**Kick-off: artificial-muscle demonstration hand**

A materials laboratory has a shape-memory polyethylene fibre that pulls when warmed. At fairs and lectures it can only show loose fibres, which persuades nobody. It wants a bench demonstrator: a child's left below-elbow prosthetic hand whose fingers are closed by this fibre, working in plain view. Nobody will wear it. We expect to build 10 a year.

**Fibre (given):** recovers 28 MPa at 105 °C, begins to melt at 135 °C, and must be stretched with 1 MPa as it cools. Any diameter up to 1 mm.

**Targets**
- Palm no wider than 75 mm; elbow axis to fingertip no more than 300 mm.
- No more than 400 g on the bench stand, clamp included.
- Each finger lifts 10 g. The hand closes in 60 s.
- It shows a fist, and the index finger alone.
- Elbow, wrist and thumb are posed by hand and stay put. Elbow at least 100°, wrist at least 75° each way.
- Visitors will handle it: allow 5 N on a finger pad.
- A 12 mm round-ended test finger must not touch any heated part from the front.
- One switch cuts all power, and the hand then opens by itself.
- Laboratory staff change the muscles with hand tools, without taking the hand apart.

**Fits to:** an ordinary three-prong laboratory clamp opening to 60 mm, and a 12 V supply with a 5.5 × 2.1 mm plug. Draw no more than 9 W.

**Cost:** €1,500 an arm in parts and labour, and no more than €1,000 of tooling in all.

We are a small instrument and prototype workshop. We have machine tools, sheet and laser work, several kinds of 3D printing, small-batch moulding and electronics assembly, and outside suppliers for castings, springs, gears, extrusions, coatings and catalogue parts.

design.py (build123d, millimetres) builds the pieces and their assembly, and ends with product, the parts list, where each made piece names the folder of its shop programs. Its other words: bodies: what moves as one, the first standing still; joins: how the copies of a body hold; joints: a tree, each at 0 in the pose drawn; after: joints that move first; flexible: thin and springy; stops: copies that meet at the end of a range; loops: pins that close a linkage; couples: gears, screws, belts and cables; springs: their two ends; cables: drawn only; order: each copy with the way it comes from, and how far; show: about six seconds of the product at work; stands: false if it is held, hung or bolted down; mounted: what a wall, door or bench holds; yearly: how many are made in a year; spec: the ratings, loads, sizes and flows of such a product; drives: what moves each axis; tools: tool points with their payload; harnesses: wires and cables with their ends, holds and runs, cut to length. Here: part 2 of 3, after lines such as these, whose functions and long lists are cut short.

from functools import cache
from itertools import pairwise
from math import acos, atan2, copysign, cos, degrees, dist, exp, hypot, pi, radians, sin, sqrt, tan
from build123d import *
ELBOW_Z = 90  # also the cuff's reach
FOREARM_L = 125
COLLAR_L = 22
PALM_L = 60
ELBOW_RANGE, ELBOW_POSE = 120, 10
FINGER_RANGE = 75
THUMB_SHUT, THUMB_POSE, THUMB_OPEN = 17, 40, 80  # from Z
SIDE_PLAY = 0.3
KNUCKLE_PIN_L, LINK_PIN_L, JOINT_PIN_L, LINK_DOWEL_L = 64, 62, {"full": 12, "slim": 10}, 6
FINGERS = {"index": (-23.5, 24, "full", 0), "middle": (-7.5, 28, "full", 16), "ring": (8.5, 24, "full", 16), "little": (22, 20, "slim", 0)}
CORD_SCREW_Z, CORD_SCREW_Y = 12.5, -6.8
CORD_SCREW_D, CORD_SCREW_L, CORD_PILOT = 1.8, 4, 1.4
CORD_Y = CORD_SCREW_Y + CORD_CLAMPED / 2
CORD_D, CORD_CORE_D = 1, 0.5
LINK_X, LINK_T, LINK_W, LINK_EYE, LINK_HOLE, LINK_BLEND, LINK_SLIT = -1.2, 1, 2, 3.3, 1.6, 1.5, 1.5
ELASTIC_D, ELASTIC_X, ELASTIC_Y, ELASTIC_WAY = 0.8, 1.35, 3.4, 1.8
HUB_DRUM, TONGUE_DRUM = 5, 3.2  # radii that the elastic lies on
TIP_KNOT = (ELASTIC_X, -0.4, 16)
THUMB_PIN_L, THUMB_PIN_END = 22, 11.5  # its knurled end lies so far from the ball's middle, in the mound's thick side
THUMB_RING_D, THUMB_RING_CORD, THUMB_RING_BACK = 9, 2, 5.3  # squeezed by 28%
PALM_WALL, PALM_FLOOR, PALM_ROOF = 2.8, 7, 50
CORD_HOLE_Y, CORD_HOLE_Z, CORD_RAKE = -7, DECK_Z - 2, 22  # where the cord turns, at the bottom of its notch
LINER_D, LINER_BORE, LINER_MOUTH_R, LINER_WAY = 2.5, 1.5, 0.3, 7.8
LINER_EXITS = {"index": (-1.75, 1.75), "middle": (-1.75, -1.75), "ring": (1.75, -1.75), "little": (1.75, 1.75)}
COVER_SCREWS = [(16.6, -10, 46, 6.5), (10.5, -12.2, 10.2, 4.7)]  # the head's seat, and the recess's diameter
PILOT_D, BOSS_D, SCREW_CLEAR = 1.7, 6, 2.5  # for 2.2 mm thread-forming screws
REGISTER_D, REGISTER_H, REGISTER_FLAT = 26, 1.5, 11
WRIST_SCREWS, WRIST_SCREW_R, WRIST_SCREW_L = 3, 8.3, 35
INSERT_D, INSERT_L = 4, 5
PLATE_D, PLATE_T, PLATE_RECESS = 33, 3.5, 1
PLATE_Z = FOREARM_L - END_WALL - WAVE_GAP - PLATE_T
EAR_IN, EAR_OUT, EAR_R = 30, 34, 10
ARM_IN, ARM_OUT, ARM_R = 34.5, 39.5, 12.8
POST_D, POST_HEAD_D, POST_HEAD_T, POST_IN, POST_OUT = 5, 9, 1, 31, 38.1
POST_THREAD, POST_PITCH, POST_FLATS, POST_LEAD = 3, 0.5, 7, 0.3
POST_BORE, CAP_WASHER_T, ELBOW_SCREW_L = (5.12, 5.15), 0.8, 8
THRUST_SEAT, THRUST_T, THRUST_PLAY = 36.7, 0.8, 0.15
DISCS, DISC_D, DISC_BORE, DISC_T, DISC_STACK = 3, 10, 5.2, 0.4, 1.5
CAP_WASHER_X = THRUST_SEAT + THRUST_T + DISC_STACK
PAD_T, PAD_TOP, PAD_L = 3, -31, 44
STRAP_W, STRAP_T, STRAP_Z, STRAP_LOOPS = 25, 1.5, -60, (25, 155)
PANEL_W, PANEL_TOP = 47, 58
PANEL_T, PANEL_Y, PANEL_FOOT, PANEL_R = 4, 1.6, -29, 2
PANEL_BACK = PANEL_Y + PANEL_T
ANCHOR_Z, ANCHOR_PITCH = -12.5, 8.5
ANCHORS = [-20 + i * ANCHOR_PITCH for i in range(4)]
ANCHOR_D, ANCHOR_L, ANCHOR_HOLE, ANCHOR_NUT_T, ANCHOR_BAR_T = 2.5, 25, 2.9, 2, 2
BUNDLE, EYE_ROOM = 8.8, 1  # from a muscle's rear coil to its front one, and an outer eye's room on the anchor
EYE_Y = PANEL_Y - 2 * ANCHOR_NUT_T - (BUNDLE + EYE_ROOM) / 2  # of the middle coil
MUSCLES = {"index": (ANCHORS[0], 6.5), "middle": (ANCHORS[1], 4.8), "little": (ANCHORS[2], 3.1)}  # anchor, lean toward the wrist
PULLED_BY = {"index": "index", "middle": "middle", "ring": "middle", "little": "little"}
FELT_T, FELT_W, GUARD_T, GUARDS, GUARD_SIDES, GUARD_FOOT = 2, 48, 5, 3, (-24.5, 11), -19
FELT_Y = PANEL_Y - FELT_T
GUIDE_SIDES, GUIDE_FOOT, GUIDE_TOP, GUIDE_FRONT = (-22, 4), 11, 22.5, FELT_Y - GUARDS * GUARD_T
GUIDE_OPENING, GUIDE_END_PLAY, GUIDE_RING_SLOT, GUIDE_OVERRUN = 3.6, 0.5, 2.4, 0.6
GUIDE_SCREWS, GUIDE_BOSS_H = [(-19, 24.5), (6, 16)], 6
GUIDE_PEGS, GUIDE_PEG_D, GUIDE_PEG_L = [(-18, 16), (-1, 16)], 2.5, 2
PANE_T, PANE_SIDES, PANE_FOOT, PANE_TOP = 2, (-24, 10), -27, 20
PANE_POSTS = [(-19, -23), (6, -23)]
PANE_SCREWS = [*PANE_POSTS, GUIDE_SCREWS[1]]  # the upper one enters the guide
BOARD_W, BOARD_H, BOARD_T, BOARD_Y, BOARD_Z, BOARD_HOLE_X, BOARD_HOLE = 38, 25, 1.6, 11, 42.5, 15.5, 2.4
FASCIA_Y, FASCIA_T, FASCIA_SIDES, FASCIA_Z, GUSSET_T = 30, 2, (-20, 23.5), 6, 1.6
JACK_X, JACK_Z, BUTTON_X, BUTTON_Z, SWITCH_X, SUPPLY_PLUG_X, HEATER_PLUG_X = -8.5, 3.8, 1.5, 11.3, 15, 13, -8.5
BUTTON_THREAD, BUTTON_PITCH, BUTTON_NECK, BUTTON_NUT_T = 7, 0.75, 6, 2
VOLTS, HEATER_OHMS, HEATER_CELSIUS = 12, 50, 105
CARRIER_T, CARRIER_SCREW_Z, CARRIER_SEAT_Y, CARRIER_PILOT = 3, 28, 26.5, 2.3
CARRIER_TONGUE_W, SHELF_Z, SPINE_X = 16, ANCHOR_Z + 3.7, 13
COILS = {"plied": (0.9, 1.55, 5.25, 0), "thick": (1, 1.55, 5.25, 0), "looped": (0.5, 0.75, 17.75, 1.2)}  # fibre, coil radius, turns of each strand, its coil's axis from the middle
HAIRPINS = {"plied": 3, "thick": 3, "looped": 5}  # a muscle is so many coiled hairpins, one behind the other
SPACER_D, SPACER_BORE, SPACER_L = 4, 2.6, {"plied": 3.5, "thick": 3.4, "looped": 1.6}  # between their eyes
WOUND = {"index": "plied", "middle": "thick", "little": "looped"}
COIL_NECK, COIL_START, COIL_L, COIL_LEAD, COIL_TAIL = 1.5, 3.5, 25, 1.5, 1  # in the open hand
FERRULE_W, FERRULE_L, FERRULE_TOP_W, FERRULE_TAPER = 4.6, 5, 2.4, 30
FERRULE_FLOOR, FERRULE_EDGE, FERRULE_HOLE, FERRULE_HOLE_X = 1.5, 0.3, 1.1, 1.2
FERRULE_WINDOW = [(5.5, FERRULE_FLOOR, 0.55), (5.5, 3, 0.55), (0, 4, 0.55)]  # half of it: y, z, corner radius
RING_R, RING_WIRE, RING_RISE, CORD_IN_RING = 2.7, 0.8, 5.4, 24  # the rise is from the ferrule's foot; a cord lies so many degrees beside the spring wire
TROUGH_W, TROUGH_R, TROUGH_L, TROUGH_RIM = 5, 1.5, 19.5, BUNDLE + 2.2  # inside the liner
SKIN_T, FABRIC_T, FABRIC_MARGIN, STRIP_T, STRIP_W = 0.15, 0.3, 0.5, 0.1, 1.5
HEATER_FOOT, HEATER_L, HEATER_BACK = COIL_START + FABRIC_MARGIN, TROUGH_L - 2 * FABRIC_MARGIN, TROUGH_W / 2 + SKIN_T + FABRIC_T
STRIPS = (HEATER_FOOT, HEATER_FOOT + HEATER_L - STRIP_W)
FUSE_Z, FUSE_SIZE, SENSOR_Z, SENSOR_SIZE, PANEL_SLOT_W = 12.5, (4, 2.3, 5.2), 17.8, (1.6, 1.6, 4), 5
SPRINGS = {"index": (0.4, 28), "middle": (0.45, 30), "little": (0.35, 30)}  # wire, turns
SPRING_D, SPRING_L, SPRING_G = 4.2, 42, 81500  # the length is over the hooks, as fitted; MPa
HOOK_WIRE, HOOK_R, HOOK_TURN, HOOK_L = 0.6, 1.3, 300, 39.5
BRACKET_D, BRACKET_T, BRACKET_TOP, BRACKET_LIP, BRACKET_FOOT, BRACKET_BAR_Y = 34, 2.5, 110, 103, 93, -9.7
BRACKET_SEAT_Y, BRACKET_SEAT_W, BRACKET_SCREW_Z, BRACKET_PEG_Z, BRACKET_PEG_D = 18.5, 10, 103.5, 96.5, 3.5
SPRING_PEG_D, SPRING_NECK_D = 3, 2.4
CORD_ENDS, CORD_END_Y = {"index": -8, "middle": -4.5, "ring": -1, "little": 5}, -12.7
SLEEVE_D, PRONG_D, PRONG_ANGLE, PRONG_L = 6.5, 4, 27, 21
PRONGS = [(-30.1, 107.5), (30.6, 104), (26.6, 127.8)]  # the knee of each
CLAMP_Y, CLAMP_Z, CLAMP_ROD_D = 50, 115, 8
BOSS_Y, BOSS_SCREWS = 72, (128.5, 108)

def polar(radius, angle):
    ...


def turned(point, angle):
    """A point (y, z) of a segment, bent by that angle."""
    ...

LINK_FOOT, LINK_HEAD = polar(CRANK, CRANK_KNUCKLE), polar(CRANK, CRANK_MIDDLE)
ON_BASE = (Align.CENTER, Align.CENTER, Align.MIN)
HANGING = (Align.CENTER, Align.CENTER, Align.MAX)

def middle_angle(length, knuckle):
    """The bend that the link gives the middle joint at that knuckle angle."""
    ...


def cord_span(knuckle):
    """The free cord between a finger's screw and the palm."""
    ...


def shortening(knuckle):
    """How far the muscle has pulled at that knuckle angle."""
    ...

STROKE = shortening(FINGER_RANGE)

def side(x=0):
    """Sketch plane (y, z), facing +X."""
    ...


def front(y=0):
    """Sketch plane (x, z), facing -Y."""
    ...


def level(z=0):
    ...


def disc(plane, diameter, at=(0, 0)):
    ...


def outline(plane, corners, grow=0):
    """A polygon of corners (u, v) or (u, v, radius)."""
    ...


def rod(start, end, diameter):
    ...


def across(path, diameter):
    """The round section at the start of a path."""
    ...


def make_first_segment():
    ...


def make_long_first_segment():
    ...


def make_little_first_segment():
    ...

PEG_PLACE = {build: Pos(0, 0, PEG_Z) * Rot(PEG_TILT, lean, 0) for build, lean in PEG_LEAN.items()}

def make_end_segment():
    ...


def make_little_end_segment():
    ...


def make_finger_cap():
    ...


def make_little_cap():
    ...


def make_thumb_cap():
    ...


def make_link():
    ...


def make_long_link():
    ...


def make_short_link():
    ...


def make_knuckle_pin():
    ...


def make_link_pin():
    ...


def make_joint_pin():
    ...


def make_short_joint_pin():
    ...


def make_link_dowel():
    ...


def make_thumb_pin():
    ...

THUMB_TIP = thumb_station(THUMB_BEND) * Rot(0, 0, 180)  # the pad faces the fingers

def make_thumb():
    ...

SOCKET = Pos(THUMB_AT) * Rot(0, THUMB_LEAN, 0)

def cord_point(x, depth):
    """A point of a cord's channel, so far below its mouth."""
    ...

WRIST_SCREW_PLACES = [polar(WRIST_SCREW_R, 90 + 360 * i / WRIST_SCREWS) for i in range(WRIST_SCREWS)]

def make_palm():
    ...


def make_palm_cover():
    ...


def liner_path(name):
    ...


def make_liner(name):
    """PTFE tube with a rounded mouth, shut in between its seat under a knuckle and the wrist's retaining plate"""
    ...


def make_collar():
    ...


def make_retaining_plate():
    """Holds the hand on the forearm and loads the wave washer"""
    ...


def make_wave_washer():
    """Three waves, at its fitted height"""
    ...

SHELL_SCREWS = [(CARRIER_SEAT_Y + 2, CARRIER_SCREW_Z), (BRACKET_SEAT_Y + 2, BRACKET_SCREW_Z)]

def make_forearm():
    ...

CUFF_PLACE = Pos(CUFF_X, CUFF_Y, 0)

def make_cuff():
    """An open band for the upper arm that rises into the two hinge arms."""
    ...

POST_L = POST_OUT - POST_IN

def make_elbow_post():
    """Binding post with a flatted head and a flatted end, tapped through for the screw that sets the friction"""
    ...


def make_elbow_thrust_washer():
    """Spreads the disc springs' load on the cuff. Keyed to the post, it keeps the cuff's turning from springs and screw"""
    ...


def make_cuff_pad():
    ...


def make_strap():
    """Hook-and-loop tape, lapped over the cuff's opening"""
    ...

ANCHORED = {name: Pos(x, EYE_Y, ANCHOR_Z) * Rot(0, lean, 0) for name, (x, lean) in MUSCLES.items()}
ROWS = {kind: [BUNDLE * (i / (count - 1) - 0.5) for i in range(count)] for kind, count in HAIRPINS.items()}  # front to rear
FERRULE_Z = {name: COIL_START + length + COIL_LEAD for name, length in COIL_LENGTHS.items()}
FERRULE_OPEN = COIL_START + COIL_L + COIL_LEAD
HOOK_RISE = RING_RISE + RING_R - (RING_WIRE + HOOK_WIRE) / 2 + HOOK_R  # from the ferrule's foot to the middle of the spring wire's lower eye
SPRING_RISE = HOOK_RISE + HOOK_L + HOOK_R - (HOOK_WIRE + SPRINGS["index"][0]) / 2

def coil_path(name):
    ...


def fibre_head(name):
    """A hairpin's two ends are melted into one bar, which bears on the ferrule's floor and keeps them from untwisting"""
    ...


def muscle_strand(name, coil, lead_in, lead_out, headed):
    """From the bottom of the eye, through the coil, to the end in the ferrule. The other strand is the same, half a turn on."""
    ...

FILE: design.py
def muscle(name, headed=True):
    """A hairpin of twisted fibre whose strands are wound into open coils, both on one mandrel or side by side."""
    fibre, helix = COILS[WOUND[name]][0], coil_path(name)
    strand = muscle_strand(name, [helix], helix % 0, helix % 1, headed)
    with BuildPart() as part:
        for edge in strand + [edge.rotate(Axis.Z, 180) for edge in strand]:
            sweep(across(edge, fibre), edge, is_frenet=True, clean=False)
        if headed:
            add(fibre_head(name))
    return part.part


def make_plied_muscle():
    return muscle("index")


def make_middle_plied_muscle():
    return muscle("middle")


def make_looped_muscle():
    return muscle("little")


FERRULE_HOLES = [(hand * FERRULE_HOLE_X, y) for y in ROWS["looped"] for hand in (1, -1)]


def oblong(z, width, longer=0):
    """A section of a ferrule or of its way, round the row of coils."""
    with BuildSketch(level(z)) as sketch:
        SlotCenterToCenter(BUNDLE + 2 * longer, width, rotation=90)
    return sketch.sketch


def taper_height(width):
    """Where the ferrule's taper is so wide."""
    return FERRULE_L - (width - FERRULE_TOP_W) / 2 / tan(radians(FERRULE_TAPER))


def ferrule_window():
    return outline(side(), FERRULE_WINDOW + [(-y, *rest) for y, *rest in FERRULE_WINDOW[-2::-1]])


def make_ferrule():
    """A stirrup: the fibres' ends come up through its floor, and the ring passes under its arch. It rocks on the ring and so evens out the coils."""
    with BuildPart() as ferrule:
        loft([oblong(0, FERRULE_W - 2 * FERRULE_EDGE), oblong(FERRULE_EDGE, FERRULE_W), oblong(taper_height(FERRULE_W), FERRULE_W), oblong(FERRULE_L, FERRULE_TOP_W)], ruled=True)
        extrude(ferrule_window(), FERRULE_W, both=True, mode=Mode.SUBTRACT)
        with Locations(*FERRULE_HOLES):
            Cylinder(FERRULE_HOLE / 2, FERRULE_FLOOR, align=ON_BASE, mode=Mode.SUBTRACT)
    return ferrule.part


def guide_way():
    """The room of one ferrule and its ring, along Z from the anchor."""
    width, longer, top = FERRULE_W + 2 * SIDE_PLAY, GUIDE_END_PLAY - SIDE_PLAY, GUIDE_TOP - ANCHOR_Z + 1
    floor = FERRULE_OPEN - STROKE - GUIDE_OVERRUN + RING_RISE - sqrt((RING_R + RING_WIRE / 2) ** 2 - (width / 2) ** 2)
    slot = [(GUIDE_RING_SLOT / 2, floor), (GUIDE_RING_SLOT / 2, top - 2.5), (GUIDE_RING_SLOT, top)]
    rows = [(GUIDE_FOOT - ANCHOR_Z - 1, width), *[(FERRULE_OPEN + taper_height(w), w) for w in (width, GUIDE_OPENING)], (top, GUIDE_OPENING)]
    with BuildPart() as room:
        loft([oblong(z, w, longer) for z, w in rows], ruled=True)
        Box(GUIDE_OPENING, BUNDLE + width, top, align=(Align.CENTER, Align.MAX, Align.MIN))
        extrude(outline(side(), slot + [(-y, z) for y, z in slot[::-1]]), RING_R + RING_WIRE + 0.5, both=True)
    return room.part


def make_ferrule_guide():
    """Each ferrule runs its whole stroke in a way of its own. The way's taper stops it in the open hand; if a cord is undone,
    the ring lands on the floor of its slot while the ferrule is still clear of the heater"""
    left, right = GUIDE_SIDES
    with BuildPart() as guide:
        extrude(outline(front(PANEL_Y), [(left, GUIDE_FOOT), (right, GUIDE_FOOT), (right, GUIDE_TOP, 1), (left, GUIDE_TOP, 1)]), PANEL_Y - GUIDE_FRONT)
        for place in GUIDE_SCREWS:
            extrude(disc(front(PANEL_Y), BOSS_D, place), GUIDE_BOSS_H)
            extrude(disc(front(PANEL_Y), PILOT_D, place), GUIDE_BOSS_H, mode=Mode.SUBTRACT)
        # One boss runs on to the front, for the pane's upper screw
        extrude(disc(front(PANEL_Y - GUIDE_BOSS_H), BOSS_D, GUIDE_SCREWS[1]), PANEL_Y - GUIDE_BOSS_H - GUIDE_FRONT)
        extrude(disc(front(GUIDE_FRONT), PILOT_D, GUIDE_SCREWS[1]), -8, mode=Mode.SUBTRACT)
        for place in GUIDE_PEGS:
            extrude(disc(front(PANEL_Y), GUIDE_PEG_D, place), -GUIDE_PEG_L)
        chamfer(guide.edges().group_by(Axis.Y)[-1], 0.4)
        add([guide_way().moved(place) for place in ANCHORED.values()], mode=Mode.SUBTRACT)
    return guide.part


def spring_free(name):
    """Close-wound, with a full hook at each end."""
    wire, turns = SPRINGS[name]
    return (turns + 1) * wire + 2 * (SPRING_D - wire)


def return_spring(name):
    wire = SPRINGS[name][0]
    with BuildPart() as spring:
        add(bush(SPRING_D - 2 * wire, SPRING_D, SPRING_L))
        for z in ((SPRING_D - wire) / 2, SPRING_L - (SPRING_D - wire) / 2):
            extrude(disc(front(), SPRING_D - 2 * wire, (0, z)), SPRING_D, both=True, mode=Mode.SUBTRACT)
    return spring.part


def make_strong_return_spring():
    return return_spring("middle")


def make_return_spring():
    return return_spring("index")


def make_light_return_spring():
    return return_spring("little")


def spring_wire_path():
    with BuildLine(side()) as path:
        CenterArc((0, 0), HOOK_R, -HOOK_TURN, HOOK_TURN)
        Line((HOOK_R, 0), (HOOK_R, HOOK_L))
        CenterArc((0, HOOK_L), HOOK_R, 0, HOOK_TURN)
    return path.wire()


def make_spring_wire():
    """Joins a muscle's ring to its spring"""
    path = spring_wire_path()
    with BuildPart() as wire:
        sweep(across(path, HOOK_WIRE), path)
    return wire.part


def make_spring_bracket():
    """A ring under the wrist. The cords run down through it; its front bar holds their ends and the three springs"""
    radius = BRACKET_D / 2
    with BuildPart() as bracket:
        with BuildSketch(level(BRACKET_FOOT)) as opening:
            Circle(radius - BRACKET_T)
            split(bisect_by=Plane.XZ.offset(-BRACKET_BAR_Y), keep=Keep.BOTTOM)
            fillet(opening.vertices().group_by(Axis.Y)[0], 1)
        with BuildSketch(level(BRACKET_FOOT)) as rim:
            Circle(radius)
            Rectangle(BRACKET_SEAT_W, BRACKET_SEAT_Y, align=(Align.CENTER, Align.MIN))
            with Locations(*[(x, CORD_END_Y) for x in CORD_ENDS.values()]):
                Circle(LINER_BORE / 2, mode=Mode.SUBTRACT)
        extrude(rim.sketch, BRACKET_TOP - BRACKET_FOOT)
        extrude(opening.sketch, BRACKET_TOP - BRACKET_FOOT, mode=Mode.SUBTRACT)
        slope = [(radius - 5, BRACKET_FOOT), (BRACKET_BAR_Y, BRACKET_LIP), (-radius, BRACKET_LIP), (-radius, BRACKET_FOOT)]
        extrude(outline(side(), slope), radius + 1, both=True, mode=Mode.SUBTRACT)
        # A necked peg for each spring's hook
        peg, neck = SPRING_PEG_D / 2, SPRING_NECK_D / 2
        for name, place in ANCHORED.items():
            hook = place * Pos(0, 0, FERRULE_Z[name] + SPRING_RISE + SPRING_L - SPRINGS[name][0] / 2 - neck)
            profile = [(0, -3.5), (peg, -3.5), (peg, -2.6), (neck, -2.2), (neck, 2.2), (peg, 2.6), (peg, 3.4, 0.5), (0, 3.4)]
            revolve(outline(Plane(hook), profile), Axis(hook.position, Plane(hook).y_dir))
        # Boss for the forearm's screw, and the peg that takes the pull
        extrude(disc(front(BRACKET_SEAT_Y), 7, (0, BRACKET_SCREW_Z)), 8)
        extrude(disc(front(BRACKET_SEAT_Y), CARRIER_PILOT, (0, BRACKET_SCREW_Z)), 8, mode=Mode.SUBTRACT)
        extrude(disc(front(BRACKET_SEAT_Y), BRACKET_PEG_D, (0, BRACKET_PEG_Z)), -2)
        chamfer(bracket.edges().sort_by(Axis.Y)[-1], 0.4)
    return bracket.part


PANEL_EDGE = 1  # chamfer that leads it into the forearm's slots
FELT_FOOT = PANEL_FOOT + PANEL_EDGE
FELT_CORNER = 7  # cut back from the forearm's lugs
FELT_SLOT_L = COIL_START + TROUGH_L + 1
FELT_WINDOW = [(-22.5, GUIDE_FOOT), (-22.5, 28), (-15.5, 28), (-15.5, GUIDE_TOP + 0.5), (9.5, GUIDE_TOP + 0.5), (9.5, GUIDE_FOOT)]  # round the guide and its bosses
PANEL_SLOT = (HEATER_FOOT, FELT_SLOT_L)
ALONG_MUSCLES = [Pos(x, ANCHOR_Z) * Rot(0, 0, -lean) for x, lean in MUSCLES.values()]  # in a sketch on the panel's face


def make_panel():
    with BuildPart() as panel:
        with BuildSketch(front(PANEL_BACK)):
            with Locations((0, (PANEL_FOOT + PANEL_TOP) / 2)):
                RectangleRounded(PANEL_W, PANEL_TOP - PANEL_FOOT, PANEL_R)
        extrude(amount=PANEL_T)
        chamfer(panel.faces().filter_by(Axis.Y).edges(), PANEL_EDGE)
        with BuildSketch(front(PANEL_BACK)):
            with Locations(*[(x, ANCHOR_Z) for x in ANCHORS], *GUIDE_PEGS):
                Circle(ANCHOR_HOLE / 2)
            with Locations(*GUIDE_SCREWS, *PANE_POSTS):
                Circle(SCREW_CLEAR / 2)
            with Locations(*[place * Pos(0, sum(PANEL_SLOT) / 2) for place in ALONG_MUSCLES]):  # for each heater's fuse, thermistor and leads
                SlotOverall(PANEL_SLOT[1] - PANEL_SLOT[0], PANEL_SLOT_W, rotation=90)
        extrude(amount=PANEL_T, mode=Mode.SUBTRACT)
    return panel.part


def felt_cutouts(y):
    """Room round each anchor, and a slot up from it for the heater."""
    with BuildSketch(front(y)) as cutouts:
        with Locations((ANCHORS[-1], ANCHOR_Z)):
            Circle(HEATER_BACK)
        with Locations(*[place * Pos(0, FELT_SLOT_L / 2) for place in ALONG_MUSCLES]):
            SlotCenterToCenter(FELT_SLOT_L, 2 * HEATER_BACK, rotation=90)
    return cutouts.sketch


def make_felt():
    """Faces the panel and keeps the heat out of it."""
    with BuildPart() as felt:
        with BuildSketch(front(PANEL_Y)) as facing:
            with Locations((0, FELT_FOOT)):
                Rectangle(FELT_W, PANEL_TOP - PANEL_EDGE - FELT_FOOT, align=(Align.CENTER, Align.MIN))
            chamfer(facing.vertices().group_by(Axis.Y)[-1], FELT_CORNER)
        extrude(amount=FELT_T)
        extrude(felt_cutouts(PANEL_Y), FELT_T, mode=Mode.SUBTRACT)
        extrude(outline(front(PANEL_Y), FELT_WINDOW), FELT_T, mode=Mode.SUBTRACT)
        for place in PANE_POSTS:
            extrude(disc(front(PANEL_Y), BOSS_D + 1, place), FELT_T, mode=Mode.SUBTRACT)
    return felt.part


def make_felt_guard():
    """One of three layers. Heaters and muscles lie sunk in their slots, out of a finger's reach and shielded from each other"""
    left, right = GUARD_SIDES
    with BuildPart() as guard:
        extrude(outline(front(FELT_Y), [(left, GUARD_FOOT), (right, GUARD_FOOT), (right, GUIDE_FOOT), (left, GUIDE_FOOT)]), GUARD_T)
        extrude(felt_cutouts(FELT_Y), GUARD_T, mode=Mode.SUBTRACT)
    return guard.part


def make_pane_post():
    """Stands on the panel below the felt guards and takes a screw at each end"""
    return bush(PILOT_D, BOSS_D, PANEL_Y - GUIDE_FRONT)


def make_pane():
    """Keeps fingers off the slots. It lies on its posts and on the ferrule guide, so that the felt doesn't bear it"""
    left, right = PANE_SIDES
    with BuildPart() as pane:
        extrude(outline(front(GUIDE_FRONT), [(left, PANE_FOOT, 2), (right, PANE_FOOT, 2), (right, PANE_TOP, 2), (left, PANE_TOP, 2)]), PANE_T)
        for place in PANE_SCREWS:
            extrude(disc(front(GUIDE_FRONT), SCREW_CLEAR, place), PANE_T, mode=Mode.SUBTRACT)
    return pane.part


def trough(under, thickness, length, rim):
    """One layer of the open channel that wraps a muscle on three sides, outside layers that are together so thick."""
    half, radius = TROUGH_W / 2 + under, TROUGH_R + under
    with BuildPart() as layer:
        for more, mode in ((thickness, Mode.ADD), (0, Mode.SUBTRACT)):
            out = half + more
            extrude(outline(level(), [(out, -rim), (out, out, radius + more), (-out, out, radius + more), (-out, -rim)]), length, mode=mode)
    return layer.part


# Thickness under it, its own, length, and the rim's height over the rear coil's axis
LAYERS = {"liner": (0, SKIN_T, TROUGH_L, TROUGH_RIM), "heater": (SKIN_T, FABRIC_T, HEATER_L, TROUGH_RIM - FABRIC_MARGIN),
          "strip": (SKIN_T + FABRIC_T, STRIP_T, STRIP_W, TROUGH_RIM - FABRIC_MARGIN)}


def make_heater_liner():
    """Insulates the heater from the muscle, and stands over its edges"""
    return trough(*LAYERS["liner"])


def make_heater():
    """Conductive fabric, 50 ohms from end to end"""
    return trough(*LAYERS["heater"])


def make_contact_strip():
    """Feeds one end of a heater over its whole width"""
    return trough(*LAYERS["strip"])


def make_carrier():
    """Carries board, supply socket, grip button and stop switch behind the panel, clear of the heaters.
    A socket spanner 19 across reaches the supply socket's nut from the front"""
    seat, bar, inside = PANEL_BACK + ANCHOR_BAR_T, PANEL_BACK + CARRIER_T, FASCIA_Y - FASCIA_T
    shelf, top, (left, right) = SHELF_Z, FASCIA_Z + 13, FASCIA_SIDES
    with BuildPart() as carrier:
        # Anchor bar, shelf and fascia
        extrude(outline(side(), [(PANEL_BACK, ANCHOR_Z - 4.5), (seat, ANCHOR_Z - 4.5, 1), (seat, shelf), (PANEL_BACK, shelf)]), PANEL_W / 2, both=True)
        extrude(outline(side(left), [(PANEL_BACK, shelf), (FASCIA_Y, shelf, 4), (FASCIA_Y, top), (inside, top), (inside, shelf + CARRIER_T, 1), (PANEL_BACK, shelf + CARRIER_T)]),
                right - left)
        for x in (left, right - GUSSET_T):
            extrude(outline(side(x), [(bar + 3, shelf + 1), (inside + 1, shelf + 2), (inside + 1, top)]), GUSSET_T)
        # Spine, beside the heaters' leads
        extrude(outline(side(SPINE_X), [(PANEL_BACK, shelf + 1), (bar, shelf + 1), (bar, BOARD_Z), (PANEL_BACK, BOARD_Z)]), 3, both=True)
        # Tongue and boss for the forearm's screw
        tongue = [(inside + 1, top - 2.5), (inside + 1, top), (CARRIER_SEAT_Y - 0.3, top + 1), (CARRIER_SEAT_Y - 0.3, CARRIER_SCREW_Z), (CARRIER_SEAT_Y - 4, CARRIER_SCREW_Z),
                  (CARRIER_SEAT_Y - 4, top - 2.5, 2)]
        extrude(outline(side(), tongue), CARRIER_TONGUE_W / 2, both=True)
        extrude(disc(front(CARRIER_SEAT_Y), 7, (0, CARRIER_SCREW_Z)), 8)
        extrude(disc(front(CARRIER_SEAT_Y), CARRIER_PILOT, (0, CARRIER_SCREW_Z)), 8, mode=Mode.SUBTRACT)
        # Cross bar and bosses for the board
        with BuildSketch(front(bar)):
            with Locations((0, BOARD_Z)):
                SlotCenterToCenter(2 * BOARD_HOLE_X, BOSS_D + 1)
        extrude(amount=CARRIER_T)
        for hand in (1, -1):
            extrude(disc(front(BOARD_Y), BOSS_D, (hand * BOARD_HOLE_X, BOARD_Z)), BOARD_Y - bar)
            extrude(disc(front(BOARD_Y), PILOT_D, (hand * BOARD_HOLE_X, BOARD_Z)), 10, mode=Mode.SUBTRACT)
        with BuildSketch(front(bar)):
            with Locations(*[(x, ANCHOR_Z) for x in ANCHORS]):
                Circle(ANCHOR_HOLE / 2 + 0.1)
        extrude(amount=CARRIER_T, mode=Mode.SUBTRACT)
        # Cut-outs: M8 barrel socket 5.5 x 2.1, M7 push button, and 19 x 13 rocker
        with BuildSketch(front(FASCIA_Y)):
            with Locations((JACK_X, JACK_Z)):
                Circle(8.3 / 2)
            with Locations((BUTTON_X, BUTTON_Z)):
                Circle((BUTTON_THREAD + 0.3) / 2)
            with Locations((SWITCH_X, FASCIA_Z)):
                Rectangle(12.9, 19.2)
        extrude(amount=FASCIA_T, mode=Mode.SUBTRACT)
    return carrier.part


def make_board():
    """Heater controller"""
    with BuildPart() as board:
        with BuildSketch():
            Rectangle(BOARD_W, BOARD_H)
            with GridLocations(2 * BOARD_HOLE_X, 0, 2, 1):
                Circle(BOARD_HOLE / 2, mode=Mode.SUBTRACT)
        extrude(amount=BOARD_T)
    return board.part


# Bought parts


def pan_screw(d, length, head_d, head_h, point=0):
    """Cross-recessed; one with a point forms its own thread."""
    tip = [(0.2, -length), (d / 2, point - length)] if point else [(0.38 * d, -length), (d / 2, 0.12 * d - length)]
    with BuildPart() as screw:
        revolve(outline(front(), [(0, -length), *tip, (d / 2, 0), (head_d / 2, 0), (head_d / 2, 0.55 * head_h, 0.5 * head_h), (0.3 * head_d, head_h), (0, head_h)]), Axis.Z)
        for plane in (front(), side()):
            extrude(outline(plane, [(-0.28 * head_d, head_h), (-0.08 * head_d, 0.35 * head_h), (0.08 * head_d, 0.35 * head_h), (0.28 * head_d, head_h)]),
                    0.06 * head_d, both=True, mode=Mode.SUBTRACT)
    return screw.part


def socket_screw(d, length, head, key):
    with BuildPart() as screw:
        height = head[-1][1]
        revolve(outline(front(), [(0, -length), (0.38 * d, -length), (d / 2, 0.12 * d - length), (d / 2, 0), *head, (0, height)]), Axis.Z)
        with BuildSketch(level(height)):
            RegularPolygon(key / 2, 6, major_radius=False)
        extrude(amount=-0.55 * height, mode=Mode.SUBTRACT)
    return screw.part


def nut(d, flats, height):
    with BuildPart() as part:
        with BuildSketch():
            RegularPolygon(flats / 2, 6, major_radius=False)
            Circle(d / 2, mode=Mode.SUBTRACT)
        extrude(amount=height)
    return part.part


def bush(bore, diameter, height):
    with BuildPart() as part:
        with BuildSketch():
            Circle(diameter / 2)
            Circle(bore / 2, mode=Mode.SUBTRACT)
        extrude(amount=height)
    return part.part


def hoop(radius, wire):
    with BuildPart() as part:
        Torus(radius, wire / 2)
    return part.part


def pellet(size):
    with BuildPart() as part:
        Box(*size, align=(Align.CENTER, Align.MIN, Align.CENTER))
        fillet(part.edges().filter_by(Axis.Y), 0.6)
    return part.part


def make_disc_springs():
    cone = (DISC_STACK + 0.03) / DISCS - DISC_T + 0.02
    with BuildPart() as stack:
        for i in range(DISCS):
            z, (low, high) = i * (cone + DISC_T - 0.03) - 0.03, (DISC_D / 2, DISC_BORE / 2)[::(-1) ** i]
            revolve(outline(front(), [(low, z), (high, z + cone), (high, z + cone + DISC_T), (low, z + DISC_T)]), Axis.Z)
    return stack.part


def make_button():
    with BuildPart() as button:
        neck = BUTTON_THREAD / 2
        revolve(outline(front(), [(0, -10), (4.75, -10), (4.75, 0), (neck, 0), (neck, BUTTON_NECK), (2, BUTTON_NECK), (2, 11, 0.6), (0, 11)]), Axis.Z)
        with GridLocations(4, 0, 2, 1):
            Box(2, 0.6, 15, align=HANGING)
    return button.part


def make_jack():
    with BuildPart() as jack:
        revolve(outline(front(), [(0, -13), (3.25, -13), (3.25, -8), (4, -8), (4, 0), (5, 0), (5, 2), (2.85, 2), (2.85, -7.5), (1, -7.5), (1, 1), (0, 1)]), Axis.Z)
    return jack.part


def make_switch():
    with BuildPart() as switch:
        Box(21, 15, 2, align=ON_BASE)
        Box(19, 12.7, 11, align=HANGING)
        extrude(outline(front(), [(-8.3, 2), (8.3, 2), (8.3, 5.1), (-8.3, 3.1)]), 5, both=True)
        with GridLocations(7, 0, 2, 1):
            Box(0.8, 4.8, 17.1, align=HANGING)
    return switch.part


def prong_points(x, z):
    """Tip, knee and heel of a prong."""
    inward, along = polar(PRONG_L, 90 - PRONG_ANGLE)
    return [(x - copysign(inward, x), -along, z), (x, 0, z), (x - copysign(inward, x), along, z)]


def bent_rod(points, diameter):
    with BuildLine() as path:
        FilletPolyline(*points, radius=8)
    with BuildPart() as part:
        sweep(across(path.wire(), diameter), path.wire())
    return part.part


def make_prong_sleeve():
    tip, knee, heel = map(Vector, prong_points(0, 0))
    with BuildPart() as sleeve:
        add(bent_rod([tip * 1.14, knee, heel * 0.82], SLEEVE_D))
        fillet(sleeve.faces().sort_by(Axis.Y)[0].edges(), SLEEVE_D / 2 - 0.4)
        add(bent_rod([tip, knee, heel], PRONG_D), mode=Mode.SUBTRACT)
    return sleeve.part


def make_clamp():
    """Three prongs, their pivot block with its thumb nut, and the shank."""
    with BuildPart() as clamp:
        with Locations((0, CLAMP_Y, CLAMP_Z)):
            Box(22, 14, 14)
        fillet(clamp.edges(), 2)
        for x, z in PRONGS:
            add(bent_rod([*prong_points(x, z), (copysign(4, x), CLAMP_Y - 3, CLAMP_Z + (z - CLAMP_Z) / 4.5)], PRONG_D))
        add(rod((0, CLAMP_Y, CLAMP_Z), (0, BOSS_Y + 14, CLAMP_Z), CLAMP_ROD_D))
        add(rod((0, CLAMP_Y, CLAMP_Z - 3), (-19, CLAMP_Y, CLAMP_Z - 3), 4))
        with Locations((-19, CLAMP_Y, CLAMP_Z - 3)):
            Cylinder(7, 5, rotation=(0, 90, 0))
    return clamp.part


def make_boss_head():
    upper, lower = BOSS_SCREWS
    with BuildPart() as head:
        shape = [(16, lower - 5, 3), (16, upper + 5, 3), (-8, upper + 5, 2), (-8, upper - 6, 3), (-23, upper - 6, 4), (-23, upper + 10, 2), (-28.5, upper + 10, 3),
                 (-28.5, upper - 13, 9), (-8, upper - 13, 2), (-8, lower - 5, 3)]
        extrude(outline(front(BOSS_Y), shape), 6, both=True)
        fillet(head.faces().filter_by(Axis.Y).edges(), 1.2)
        extrude(disc(front(BOSS_Y), CLAMP_ROD_D, (0, CLAMP_Z)), 10, both=True, mode=Mode.SUBTRACT)
        add([rod((-41, BOSS_Y, upper), (33, BOSS_Y, upper), 4.5), rod((-43, BOSS_Y, upper), (-40.5, BOSS_Y, upper), 8), rod((10, BOSS_Y, lower), (35, BOSS_Y, lower), 4.5)])
    return head.part


def make_boss_knob():
    with BuildPart() as knob:
        extrude(outline(front(), [(0, -5, 1), (4, -5), (4.5, -10, 2.5), (11.5, -10, 3), (11.5, 10, 3), (4.5, 10, 2.5), (4, 5), (0, 5, 1)]), 3.5, both=True)
        chamfer(knob.faces().filter_by(Axis.Y).edges(), 0.8)
    return knob.part


# Places

ARM = Pos(0, 0, ELBOW_Z)
CUFF = ARM * Rot(-ELBOW_POSE, 0, 0)
WRIST = ARM * Pos(0, 0, FOREARM_L)
HAND = WRIST * Pos(0, 0, COLLAR_L)
THUMB = HAND * SOCKET * Rot(THUMB_POSE, 0, 0)
FIRST = {name: HAND * Pos(x, 0, PALM_L) * Rot(pose, 0, 0) for name, (x, _, _, pose) in FINGERS.items()}
END = {name: FIRST[name] * Pos(0, 0, length) * Rot(middle_angle(length, pose), 0, 0) for name, (_, length, _, pose) in FINGERS.items()}
TIPS = {name: END[name] * PEG_PLACE[build] for name, (_, _, build, _) in FINGERS.items()}
MUSCLE = {name: ARM * place for name, place in ANCHORED.items()}
HEATER = {name: place * Pos(0, BUNDLE / 2, 0) for name, place in MUSCLE.items()}
FERRULE = {name: MUSCLE[name] * Pos(0, 0, z) for name, z in FERRULE_Z.items()}
TO_X, TO_LEFT, TO_FRONT, TO_BACK = Rot(0, 90, 0), Rot(0, -90, 0), Rot(90, 0, 0), Rot(-90, 0, 0)
HINGES = [ARM * TO_LEFT, ARM * TO_X]
BOARD = ARM * Pos(0, BOARD_Y, BOARD_Z) * TO_BACK * Rot(0, 0, 180)
X, Y, Z = [1, 0, 0], [0, 1, 0], [0, 0, 1]
LEFT, FORWARD, DOWN = [-1, 0, 0], [0, -1, 0], [0, 0, -1]


def at(place, *point):
    return [round(v, 4) for v in (place * Pos(*point or (0, 0, 0))).position]


def way(place, *direction):
    return [round(v, 5) for v in ((place * Pos(*direction)).position - place.position).normalized()]


def heading(start, end):
    return list((Vector(end) - Vector(start)).normalized())


def link_pins(name):
    return at(HAND, FINGERS[name][0] + LINK_X, LINK_FOOT[0], PALM_L + LINK_FOOT[1]), at(END[name], LINK_X, *LINK_HEAD)


def link_place(name):
    foot, head = map(Vector, link_pins(name))
    return Plane(foot, x_dir=head - foot, z_dir=(1, 0, 0)).location * Pos(0, 0, -LINK_T / 2)


def spacer_places(name):
    return [MUSCLE[name] * Pos(0, (before + behind + SPACER_L[WOUND[name]]) / 2, 0) * TO_FRONT for before, behind in pairwise(ROWS[WOUND[name]])]


if __name__ == "__main__":
    first, end, cap, link = make_first_segment(), make_end_segment(), make_finger_cap(), make_link()
    heater, heater_liner, fuse, sensor = make_heater(), make_heater_liner(), pellet(FUSE_SIZE), pellet(SENSOR_SIZE)

    coils = {"index": make_plied_muscle(), "middle": make_middle_plied_muscle(), "little": make_looped_muscle()}
    spacer, middle_spacer, short_spacer = (bush(SPACER_BORE, SPACER_D, length) for length in SPACER_L.values())
    spring_wire, thrust_washer = make_spring_wire(), make_elbow_thrust_washer()
    ferrule, strip, post, sleeve, knob = make_ferrule(), make_contact_strip(), make_elbow_post(), make_prong_sleeve(), make_boss_knob()
    joint_pin, link_dowel, ring, insert = make_joint_pin(), make_link_dowel(), hoop(RING_R, RING_WIRE), bush(3, INSERT_D, -INSERT_L)
    cord_screw, cover_screw, board_screw = pan_screw(CORD_SCREW_D, CORD_SCREW_L, 3.6, 1.5), pan_screw(2.2, 9.5, 4.2, 1.8, 1.76), pan_screw(2.2, 6.5, 4.2, 1.8, 1.76)
    anchor, anchor_nut, shell_screw = pan_screw(ANCHOR_D, ANCHOR_L, 5, 2.1), nut(ANCHOR_D, 5, ANCHOR_NUT_T), pan_screw(2.9, 9.5, 5.5, 2.4, 2.3)
    wrist_screw = socket_screw(3, WRIST_SCREW_L, [(2.75, 0), (2.75, 2.7), (2.5, 3)], 2.5)
    elbow_screw = socket_screw(POST_THREAD, ELBOW_SCREW_L, [(2.85, 0), (2.85, 0.25), (2.6, 0.65), (1.9, 1.3), (1.25, 1.65)], 2)
    cap_washer, nylon_washer, discs = bush(3.2, POST_HEAD_D, CAP_WASHER_T), bush(5.3, 15, ARM_IN - EAR_OUT), make_disc_springs()
    full = ("index", "middle", "ring")
    assembly = Compound(children=[
        ARM * make_forearm(),  # Forearm shell-1
        CUFF * make_cuff(),  # Cuff-1
        CUFF * CUFF_PLACE * Pos(0, 0, PAD_TOP - PAD_L) * make_cuff_pad(),  # Cuff pad-1
        CUFF * CUFF_PLACE * Pos(0, 0, STRAP_Z) * make_strap(),  # Strap-1
        *[hinge * Pos(0, 0, POST_IN) * Rot(180, 0, 0) * post for hinge in HINGES],  # Elbow post
        *[hinge * Pos(0, 0, THRUST_SEAT) * thrust_washer for hinge in HINGES],  # Elbow thrust washer
        *[hinge * Pos(0, 0, THRUST_SEAT + THRUST_T) * discs for hinge in HINGES],  # Elbow disc spring stack
        *[hinge * Pos(0, 0, EAR_OUT) * nylon_washer for hinge in HINGES],  # Elbow washer
        *[hinge * Pos(0, 0, CAP_WASHER_X) * cap_washer for hinge in HINGES],  # Elbow cap washer
        *[hinge * Pos(0, 0, CAP_WASHER_X + CAP_WASHER_T) * elbow_screw for hinge in HINGES],  # Elbow screw, thread lock
        WRIST * make_collar(),  # Wrist collar-1
        ARM * Pos(0, 0, PLATE_Z) * make_retaining_plate(),  # Retaining plate-1
        ARM * Pos(0, 0, PLATE_Z + PLATE_T) * make_wave_washer(),  # Wrist wave washer-1
        *[ARM * Pos(x, y, PLATE_Z) * Rot(180, 0, 0) * wrist_screw for x, y in WRIST_SCREW_PLACES],  # Wrist screw, thread lock
        *[HAND * Pos(x, y, -REGISTER_H) * Rot(180, 0, 0) * insert for x, y in WRIST_SCREW_PLACES],  # Insert
        HAND * make_palm(),  # Palm-1
        HAND * make_palm_cover(),  # Palm cover-1
        *[HAND * Pos(x, y, z) * TO_FRONT * cover_screw for x, y, z, _ in COVER_SCREWS],  # Cover screw
        HAND * make_liner("index"),  # Index liner-1
        HAND * make_liner("middle"),  # Middle liner-1
        HAND * make_liner("ring"),  # Ring liner-1
        HAND * make_liner("little"),  # Little liner-1
        HAND * Pos(-KNUCKLE_PIN_L / 2, 0, PALM_L) * TO_X * make_knuckle_pin(),  # Knuckle pin-1
        HAND * Pos(-LINK_PIN_L / 2, LINK_FOOT[0], PALM_L + LINK_FOOT[1]) * TO_X * make_link_pin(),  # Link pin-1
        *[FIRST[name] * first for name in ("index", "ring")],  # First finger segment
        FIRST["middle"] * make_long_first_segment(),  # Long first finger segment-1
        FIRST["little"] * make_little_first_segment(),  # Little first finger segment-1
        *[END[name] * end for name in full],  # End finger segment
        END["little"] * make_little_end_segment(),  # Little end finger segment-1
        *[TIPS[name] * cap for name in full],  # Finger cap
        TIPS["little"] * make_little_cap(),  # Little finger cap-1
        *[link_place(name) * link for name in ("index", "ring")],  # Link
        link_place("middle") * make_long_link(),  # Long link-1
        link_place("little") * make_short_link(),  # Short link-1
        *[END[name] * Pos(JOINT_PIN_L["full"] / 2, 0, 0) * TO_LEFT * joint_pin for name in full],  # Joint pin
        END["little"] * Pos(JOINT_PIN_L["slim"] / 2, 0, 0) * TO_LEFT * make_short_joint_pin(),  # Short joint pin-1
        *[END[name] * Pos(LINK_DOWEL_L / 2, *LINK_HEAD) * TO_LEFT * link_dowel for name in FINGERS],  # Link dowel
        *[FIRST[name] * Pos(0, CORD_SCREW_Y, CORD_SCREW_Z) * TO_FRONT * cord_screw for name in FINGERS],  # Cord screw
        THUMB * make_thumb(),  # Thumb-1
        THUMB * THUMB_TIP * make_thumb_cap(),  # Thumb cap-1
        THUMB * Pos(THUMB_PIN_END, 0, 0) * TO_LEFT * make_thumb_pin(),  # Thumb pin-1
        HAND * SOCKET * Pos(0, THUMB_RING_BACK, 0) * TO_BACK * hoop((THUMB_RING_D + THUMB_RING_CORD) / 2, THUMB_RING_CORD),  # Friction ring-1
        ARM * make_panel(),  # Panel-1
        ARM * make_felt(),  # Felt facing-1
        *[ARM * Pos(0, -i * GUARD_T, 0) * make_felt_guard() for i in range(GUARDS)],  # Felt guard
        *[place * Pos(0, 0, COIL_START) * heater_liner for place in HEATER.values()],  # Heater liner
        *[place * Pos(0, 0, HEATER_FOOT) * heater for place in HEATER.values()],  # Heater fabric
        *[place * Pos(0, 0, z) * strip for place in HEATER.values() for z in STRIPS],  # Contact strip
        *[place * Pos(0, HEATER_BACK, FUSE_Z) * fuse for place in HEATER.values()],  # Thermal fuse
        *[place * Pos(0, HEATER_BACK, SENSOR_Z) * sensor for place in HEATER.values()],  # Thermistor
        ARM * make_ferrule_guide(),  # Ferrule guide-1
        *[ARM * Pos(x, PANEL_BACK, z) * TO_BACK * cover_screw for x, z in GUIDE_SCREWS],  # Guide screw
        *[ARM * Pos(x, PANEL_Y, z) * TO_FRONT * make_pane_post() for x, z in PANE_POSTS],  # Pane post
        ARM * make_pane(),  # Pane-1
        *[ARM * Pos(x, GUIDE_FRONT - PANE_T, z) * TO_FRONT * cover_screw for x, z in PANE_SCREWS],  # Pane screw
        *[ARM * Pos(x, PANEL_BACK, z) * TO_BACK * cover_screw for x, z in PANE_POSTS],  # Pane screw
        ARM * make_carrier(),  # Carrier-1
        ARM * make_spring_bracket(),  # Spring bracket-1
        *[ARM * Pos(0, y, z) * TO_BACK * shell_screw for y, z in SHELL_SCREWS],  # Carrier screw
        *[ARM * Pos(x, EYE_Y - (BUNDLE + EYE_ROOM) / 2, ANCHOR_Z) * TO_FRONT * anchor for x in ANCHORS],  # Anchor screw
        *[ARM * Pos(x, y, ANCHOR_Z) * TO_FRONT * anchor_nut for y in (PANEL_Y - ANCHOR_NUT_T, PANEL_Y) for x in ANCHORS],  # Anchor nut
        *[ARM * Pos(x, PANEL_BACK + ANCHOR_BAR_T, ANCHOR_Z) * TO_BACK * anchor_nut for x in ANCHORS],  # Anchor nut
        *[place * spacer for place in spacer_places("index")],  # Eye spacer
        *[place * middle_spacer for place in spacer_places("middle")],  # Middle eye spacer
        *[place * short_spacer for place in spacer_places("little")],  # Short eye spacer
        *[MUSCLE["index"] * Pos(0, y, 0) * coils["index"] for y in ROWS["plied"]],  # Plied muscle
        *[MUSCLE["middle"] * Pos(0, y, 0) * coils["middle"] for y in ROWS["thick"]],  # Middle plied muscle
        *[MUSCLE["little"] * Pos(0, y, 0) * coils["little"] for y in ROWS["looped"]],  # Looped muscle
        *[place * ferrule for place in FERRULE.values()],  # Ferrule
        *[place * Pos(0, 0, RING_RISE) * TO_FRONT * ring for place in FERRULE.values()],  # Split ring
        *[place * Pos(0, 0, HOOK_RISE) * spring_wire for place in FERRULE.values()],  # Spring wire
        FERRULE["index"] * Pos(0, 0, SPRING_RISE) * make_return_spring(),  # Return spring-1
        FERRULE["middle"] * Pos(0, 0, SPRING_RISE) * make_strong_return_spring(),  # Strong return spring-1
        FERRULE["little"] * Pos(0, 0, SPRING_RISE) * make_light_return_spring(),  # Light return spring-1
        BOARD * make_board(),  # Controller board-1
        *[BOARD * Pos(hand * BOARD_HOLE_X, 0, BOARD_T) * board_screw for hand in (-1, 1)],  # Board screw
        ARM * Pos(JACK_X, FASCIA_Y, JACK_Z) * TO_BACK * make_jack(),  # Supply socket-1
        ARM * Pos(JACK_X, FASCIA_Y - FASCIA_T, JACK_Z) * TO_FRONT * nut(8, 13, 4),  # Socket nut-1
        ARM * Pos(BUTTON_X, FASCIA_Y - FASCIA_T, BUTTON_Z) * TO_BACK * make_button(),  # Grip button-1
        ARM * Pos(BUTTON_X, FASCIA_Y, BUTTON_Z) * TO_BACK * Rot(0, 0, 90) * nut(BUTTON_THREAD, 10, BUTTON_NUT_T),  # Button nut-1
        ARM * Pos(SWITCH_X, FASCIA_Y, FASCIA_Z) * TO_BACK * Rot(0, 0, 90) * make_switch(),  # Stop switch-1
        ARM * make_clamp(),  # Stand clamp-1
        *[ARM * Pos(x, 0, z) * Rot(0, 180 if x < 0 else 0, 0) * sleeve for x, z in PRONGS],  # Stand prong sleeve
        ARM * make_boss_head(),  # Stand boss head-1
        *[ARM * Pos(x, BOSS_Y, z) * knob for x, z in zip((33, 35), BOSS_SCREWS)],  # Stand knob
    ])

# Each finger's first segment, end segment, cap, link and middle pin
COPIES = {"index": ("First finger segment-1", "End finger segment-1", "Finger cap-1", "Link-1", "Joint pin-1"),
          "middle": ("Long first finger segment-1", "End finger segment-2", "Finger cap-2", "Long link-1", "Joint pin-2"),
          "ring": ("First finger segment-2", "End finger segment-3", "Finger cap-3", "Link-2", "Joint pin-3"),
          "little": ("Little first finger segment-1", "Little end finger segment-1", "Little finger cap-1", "Short link-1", "Short joint pin-1")}
FIBRES = {name: [f"{piece}-{n + 1}" for n in range(HAIRPINS[WOUND[name]])] for name, piece in zip(MUSCLES, ("Plied muscle", "Middle plied muscle", "Looped muscle"))}
SPACERS = {"index": ("Eye spacer", 1, 2), "middle": ("Middle eye spacer", 1, 2), "little": ("Short eye spacer", 1, 2, 3, 4)}
RETURNS = {"index": "Return spring-1", "middle": "Strong return spring-1", "little": "Light return spring-1"}
LINERS = [f"{name.title()} liner-1" for name in FINGERS]
RECOVERY_STRESS = 28
FIBRE_G, FIBRE_E, HOT_STIFFNESS = 250, 800, 0.4  # MPa cold, and the share that is left hot
COLD_STRESS, CLOSING_SECONDS = 1, 60
CORD_FRICTION, PLATE_SHARE = 0.08, 0.96  # polyethylene braid on PTFE and on the polished ring; what the retaining plate's hole passes
PIN_LOSS = 0.4  # mm of the cord's lever that a finger's pins take
ELASTIC_OPEN, ELASTIC_CLOSED = 3.1, 4.2  # N mm in each finger; the heaviest finger, held level, asks 2.7
AMPS = round(VOLTS / HEATER_OHMS, 3)
LUG_Y = FASCIA_Y - 15
GREEN, PURPLE, ORANGE, TIP, BLACK, STEEL = "#55c48c paint", "#3b2f6e paint", "#e2501a paint", "#86cc86 rubber", "#15141a rubber", "stainless steel"


def copies(name, *numbers):
    return [f"{name}-{n}" for n in numbers]


def made(folder, material, finish, **more):
    return {"folder": folder, "material": material, "finish": finish, **more}


def hinge(name, on, moves, point, axis=X, **more):
    return {"name": name, "type": "hinge", "on": on, "moves": moves, "at": point, "axis": axis, **more}


def put(what, source=None, travel=20, **more):
    return {"put": [what] if isinstance(what, str) else what, **({"from": source, "travel": travel} if source else {}), **more}


def wire_end(copy, by, point, out, place=ARM, **more):
    return {"on": copy, "by": by, "at": at(place, *point), "out": way(place, *out), **more}


def spring_pull(name, knuckle):
    """N. With the elastics' share it draws the cold muscle through its whole stroke, and keeps over 1 MPa on it at every angle."""
    wire, turns = SPRINGS[name]
    rate = SPRING_G * wire**4 / (8 * turns * (SPRING_D - wire) ** 3)
    return rate * (SPRING_L - spring_free(name) + shortening(knuckle) - shortening(FINGERS[name][3]))


def turn_length(kind):
    """The fibre in one turn of a strand."""
    _, radius, turns, _ = COILS[kind]
    return hypot(2 * pi * radius, COIL_L / turns)


def solid_length(kind):
    """A coil as it is wound and set, with its turns touching."""
    fibre, _, turns, apart = COILS[kind]
    lead = fibre if apart else 2 * fibre
    return turns * lead / sqrt(1 - (lead / turn_length(kind)) ** 2)


def cold_rate(kind):
    """N/mm of one hairpin: two open coils whose ends can't turn, in the middle of the stroke."""
    fibre, _, turns, _ = COILS[kind]
    length = turns * turn_length(kind)
    steep = ((COIL_L - STROKE / 2) / length) ** 2
    radius = turn_length(kind) * sqrt(1 - steep) / (2 * pi)
    return 2 * pi * fibre**4 * (FIBRE_G * (1 - steep) / 32 + FIBRE_E * steep / 64) / (radius**2 * length)


def hot_pull(kind, knuckle):
    """N of one hot hairpin. A fibre twisted to 45 degrees at its skin untwists with 0.12 x stress x diameter cubed, which draws
    its turns together at any length; besides, as much of the coil as lies in the heater springs back toward the length at which it was set."""
    length = COIL_L - shortening(knuckle)
    untwisting = 2 * 0.12 * RECOVERY_STRESS * COILS[kind][0] ** 3 * 2 * pi / turn_length(kind)
    return untwisting + HOT_STIFFNESS * cold_rate(kind) * (length - solid_length(kind)) * min(TROUGH_L / length, 1)


def guide_share(finger, knuckle):
    """The share of a cord's pull that comes through its liner's bends and over its mouth."""
    path, (y, z) = liner_path(finger), turned((CORD_Y, CORD_SCREW_Z), knuckle)
    ways = [Vector(0, CORD_HOLE_Y - y, CORD_HOLE_Z - PALM_L - z), *[path % (i / 40) for i in range(41)]]
    return PLATE_SHARE * exp(-CORD_FRICTION * radians(sum(a.get_angle(b) for a, b in pairwise(ways))))


def torque(name, knuckle):
    """N m that a hot muscle has left at its knuckles, after spring, ring, guides, pins and elastics."""
    pull = HAIRPINS[WOUND[name]] * hot_pull(WOUND[name], knuckle) - spring_pull(name, knuckle)
    lever = (cord_span(knuckle - 0.5) - cord_span(knuckle + 0.5)) / radians(1) - PIN_LOSS
    shares = [guide_share(finger, knuckle) for finger in FINGERS if PULLED_BY[finger] == name]
    elastic = ELASTIC_OPEN + (ELASTIC_CLOSED - ELASTIC_OPEN) * knuckle / FINGER_RANGE
    return round((min(shares) * lever * pull / (1 + exp(pi * CORD_FRICTION)) - len(shares) * elastic) / 1000, 4)


TORQUES = {name: [torque(name, knuckle) for knuckle in range(0, FINGER_RANGE + 1, 15)] for name in MUSCLES}


def fuse_link(n, name):
    return {"name": f"Fuse link {n}", "after": f"Thermal fuse-{n}",
            "ends": {"fuse": wire_end(f"Thermal fuse-{n}", "lead", (0, HEATER_BACK + 1, FUSE_Z - FUSE_SIZE[2] / 2), DOWN, HEATER[name]),
                     "strip": wire_end(f"Contact strip-{2 * n - 1}", "solder", (0, HEATER_BACK + 0.5, STRIPS[0] + STRIP_W / 2), Z, HEATER[name])},
            "runs": [["fuse", 4.3, "strip"]],
            "wires": [[f"HEATER{n}", "fuse.2", "strip.1", "AWG28 PTFE red", AMPS]]}


def heater_ends(n, name):
    fitted = {"place": HEATER[name], "after": f"Thermal fuse-{n}"}
    return {f"fuse{n}": wire_end(f"Thermal fuse-{n}", "lead", (0, HEATER_BACK + FUSE_SIZE[1], FUSE_Z), Y, **fitted),
            f"strip{n}": wire_end(f"Contact strip-{2 * n}", "solder", (0, HEATER_BACK + STRIP_T, STRIPS[1] + STRIP_W / 2), Y, **fitted),
            f"sensor{n}": wire_end(f"Thermistor-{n}", "lead", (0, HEATER_BACK + SENSOR_SIZE[1], SENSOR_Z), Y, row=Z, pitch=1.2, **fitted)}


def heater_wires(n):
    return [["+12V", f"board.{n}", f"fuse{n}.1", "AWG28 PTFE red", AMPS], [f"HEAT{n}", f"board.{n + 3}", f"strip{n}.1", "AWG28 PTFE blue", AMPS],
            [f"NTC{n}", f"board.{n + 6}", f"sensor{n}.1", "AWG30 PTFE white", 0.001], ["GND", f"board.{n + 9}", f"sensor{n}.2", "AWG30 PTFE black", 0.001]]


def finger_bodies(n, name):
    first, end, cap, link, pin = COPIES[name]
    return {f"{name} first": [first, pin, f"Cord screw-{n}"], f"{name} end": [end, cap, f"Link dowel-{n}"], f"{name} link": [link]}


def middle_range(name):
    _, length, _, pose = FINGERS[name]
    return [round(middle_angle(length, end) - middle_angle(length, pose), 3) for end in (0, FINGER_RANGE)]


def link_range(name):
    _, length, _, pose = FINGERS[name]

    def lean(knuckle):
        y, z = turned(LINK_HEAD, middle_angle(length, knuckle))
        y, z = turned((y, z + length), knuckle)
        return degrees(atan2(LINK_FOOT[0] - y, z - LINK_FOOT[1]))

    return [round(lean(end) - lean(pose), 3) for end in (0, FINGER_RANGE)]


def finger_joints(name):
    pose = FINGERS[name][3]
    room = {"after": {"thumb": THUMB_OPEN - THUMB_POSE}} if name == "index" else {}  # the index pinches against the thumb unless that is set open
    return [hinge(f"{name} knuckle", "hand", f"{name} first", at(FIRST[name]), range=[-pose, FINGER_RANGE - pose], **room),
            hinge(f"{name} middle joint", f"{name} first", f"{name} end", at(END[name]), range=middle_range(name)),
            hinge(f"{name} link", "hand", f"{name} link", link_pins(name)[0], range=link_range(name))]


def finger_steps(n, name):
    first, end, cap, link, pin = COPIES[name]
    down_the_link = way(link_place(name), -1, 0, 0)
    return {"group": name, "steps": [put(end), put(link, down_the_link, 10), put(f"Link dowel-{n}", X, 10), put(first, down_the_link, 40), put(pin, X),
                                     put(f"Cord screw-{n}", way(FIRST[name], *FORWARD), 10), put(cap, way(TIPS[name], *Z), 30)]}


def muscle_steps(n, name):
    """The hairpins are staked in the ferrule; the anchor screw then picks up their eyes and the spacers, and two nuts lock each other behind them."""
    down = way(MUSCLE[name], *DOWN)
    return {"group": f"{name} muscle", "steps": [put(f"Ferrule-{n}"), *[put(fibre, down, 10) for fibre in FIBRES[name]], put(copies(*SPACERS[name]), down, 10),
                                                 put(f"Anchor screw-{n}", FORWARD, 30), put(f"Anchor nut-{n}", Y), put(f"Anchor nut-{n + 4}", Y)]}


def cord(name):
    """From one turn under the finger's clamp screw, through the liner and the ring of its muscle, and back up to the spring
    bracket, where it is tied. The pale sheath ends at the wrist"""
    first, path, muscle_end = f"{name} first", liner_path(name), f"{PULLED_BY[name]} muscle end"
    leave, mouth = at(FIRST[name], 0.7, CORD_Y, CORD_SCREW_Z - 1.2), at(HAND, *cord_point(FINGERS[name][0], 0))
    through = [[first, leave, heading(leave, mouth)], ["hand", mouth], *[["hand", at(HAND, *path @ (i / 12)), way(HAND, *path % (i / 12))] for i in range(13)]]
    x, rim = CORD_ENDS[name], -sqrt((BRACKET_D / 2 + CORD_CORE_D) ** 2 - CORD_ENDS[name] ** 2)
    knot, *tie = (["forearm", at(ARM, x, y, z)] for y, z in ((CORD_END_Y, BRACKET_LIP - 3), (CORD_END_Y, BRACKET_LIP), (CORD_END_Y, BRACKET_TOP), (rim, BRACKET_TOP), (rim, BRACKET_LIP)))
    bight = FERRULE[PULLED_BY[name]] * Pos(0, 0, RING_RISE) * Rot(0, CORD_IN_RING if name in ("index", "ring") else -CORD_IN_RING, 0)
    behind, under, before = (at(bight, 0, y, RING_R + z) for y, z in (polar((RING_WIRE + CORD_CORE_D) / 2, angle) for angle in (0, -90, -180)))
    plate = at(ARM, *LINER_EXITS[name], PLATE_Z)
    down, up = heading(plate, behind), heading(before, knot[1])
    falls = [["hand", plate, down], [muscle_end, behind, down], [muscle_end, under, FORWARD], [muscle_end, before, up], [*knot, up]]
    loop = [[first, at(FIRST[name], u, CORD_Y, CORD_SCREW_Z + v)] for u, v in (polar((CORD_SCREW_D + CORD_D) / 2, angle) for angle in range(-60, 301, 60))]
    return [*[{"d": CORD_CORE_D, "finish": "#3c3b34 plastic", "through": points} for points in ([*through, *falls], [knot, *tie, knot])],
            *[{"d": CORD_D, "finish": "#c4c4b4 plastic", "through": points} for points in (through, loop)]]


def elastic(name):
    """Straightens the finger and keeps its cord taut. It is knotted under the cap and inside the palm, drawn out by 80%"""
    x, length, _, _ = FINGERS[name]
    first, hub, tongue = f"{name} first", HUB_DRUM + ELASTIC_D / 2, TONGUE_DRUM + ELASTIC_D / 2
    return {"d": ELASTIC_D, "finish": "black rubber", "through": [
        [f"{name} end", at(END[name], *TIP_KNOT)], [f"{name} end", at(END[name], ELASTIC_X, *polar(tongue, 36))],
        [first, at(FIRST[name], ELASTIC_X, tongue, length)], [first, at(FIRST[name], ELASTIC_X, ELASTIC_Y, length - 6)],
        [first, at(FIRST[name], ELASTIC_X, ELASTIC_Y, 7)], [first, at(FIRST[name], ELASTIC_X, *polar(hub, 15))],
        ["hand", at(HAND, x + ELASTIC_X, hub, PALM_L - 1)], ["hand", at(HAND, x + ELASTIC_X, hub - 1, PALM_ROOF - 2)]]}


product = {
    "name": "Prosthetic robotic hand with artificial muscles",
    "yearly": 10,
    "pieces": {
        "Forearm shell": made("forearm_shell", "PA12", GREEN),
        "Cuff": made("cuff", "PA12", ORANGE),
        "Cuff pad": made("cuff_pad", "foam", BLACK),
        "Elbow post": made("elbow_post", "stainless steel 303", STEEL, threads=[
            {"male": False, "d": POST_THREAD, "pitch": POST_PITCH, "from": [0, 0, -POST_L], "to": [0, 0, POST_HEAD_T]}]),
        "Elbow thrust washer": made("elbow_thrust_washer", "stainless steel 304", STEEL),
        "Wrist collar": made("wrist_collar", "PA12", GREEN),
        "Retaining plate": made("retaining_plate", "PA12", "white plastic"),
        "Palm": made("palm", "PA12", GREEN),
        "Palm cover": made("palm_cover", "PA12", "#5a619e paint"),
        "Knuckle pin": made("knuckle_pin", "stainless steel 420", STEEL),
        "Link pin": made("link_pin", "stainless steel 420", STEEL),
        "Joint pin": made("joint_pin", "stainless steel 420", STEEL),
        "Short joint pin": made("short_joint_pin", "stainless steel 420", STEEL),
        "Link dowel": made("link_dowel", "stainless steel 420", STEEL),
        "Thumb pin": made("thumb_pin", "stainless steel 420", STEEL),
        "First finger segment": made("first_segment", "PA12", PURPLE),
        "Long first finger segment": made("long_first_segment", "PA12", PURPLE),
        "Little first finger segment": made("little_first_segment", "PA12", PURPLE),
        "End finger segment": made("end_segment", "PA12", PURPLE),
        "Little end finger segment": made("little_end_segment", "PA12", PURPLE),
        "Thumb": made("thumb", "PA12", PURPLE),
        "Finger cap": made("finger_cap", "silicone", TIP),
        "Little finger cap": made("little_cap", "silicone", TIP),
        "Thumb cap": made("thumb_cap", "silicone", TIP),
        "Link": made("link", "phosphor bronze", "bronze"),
        "Long link": made("long_link", "phosphor bronze", "bronze"),
        "Short link": made("short_link", "phosphor bronze", "bronze"),
        "Panel": made("panel", "phenolic laminate", "black plastic"),
        "Felt facing": made("felt_facing", "felt", BLACK),  # fireproof oxidised-PAN felt
        "Felt guard": made("felt_guard", "felt", BLACK),
        "Pane": made("pane", "polycarbonate", "clear plastic"),
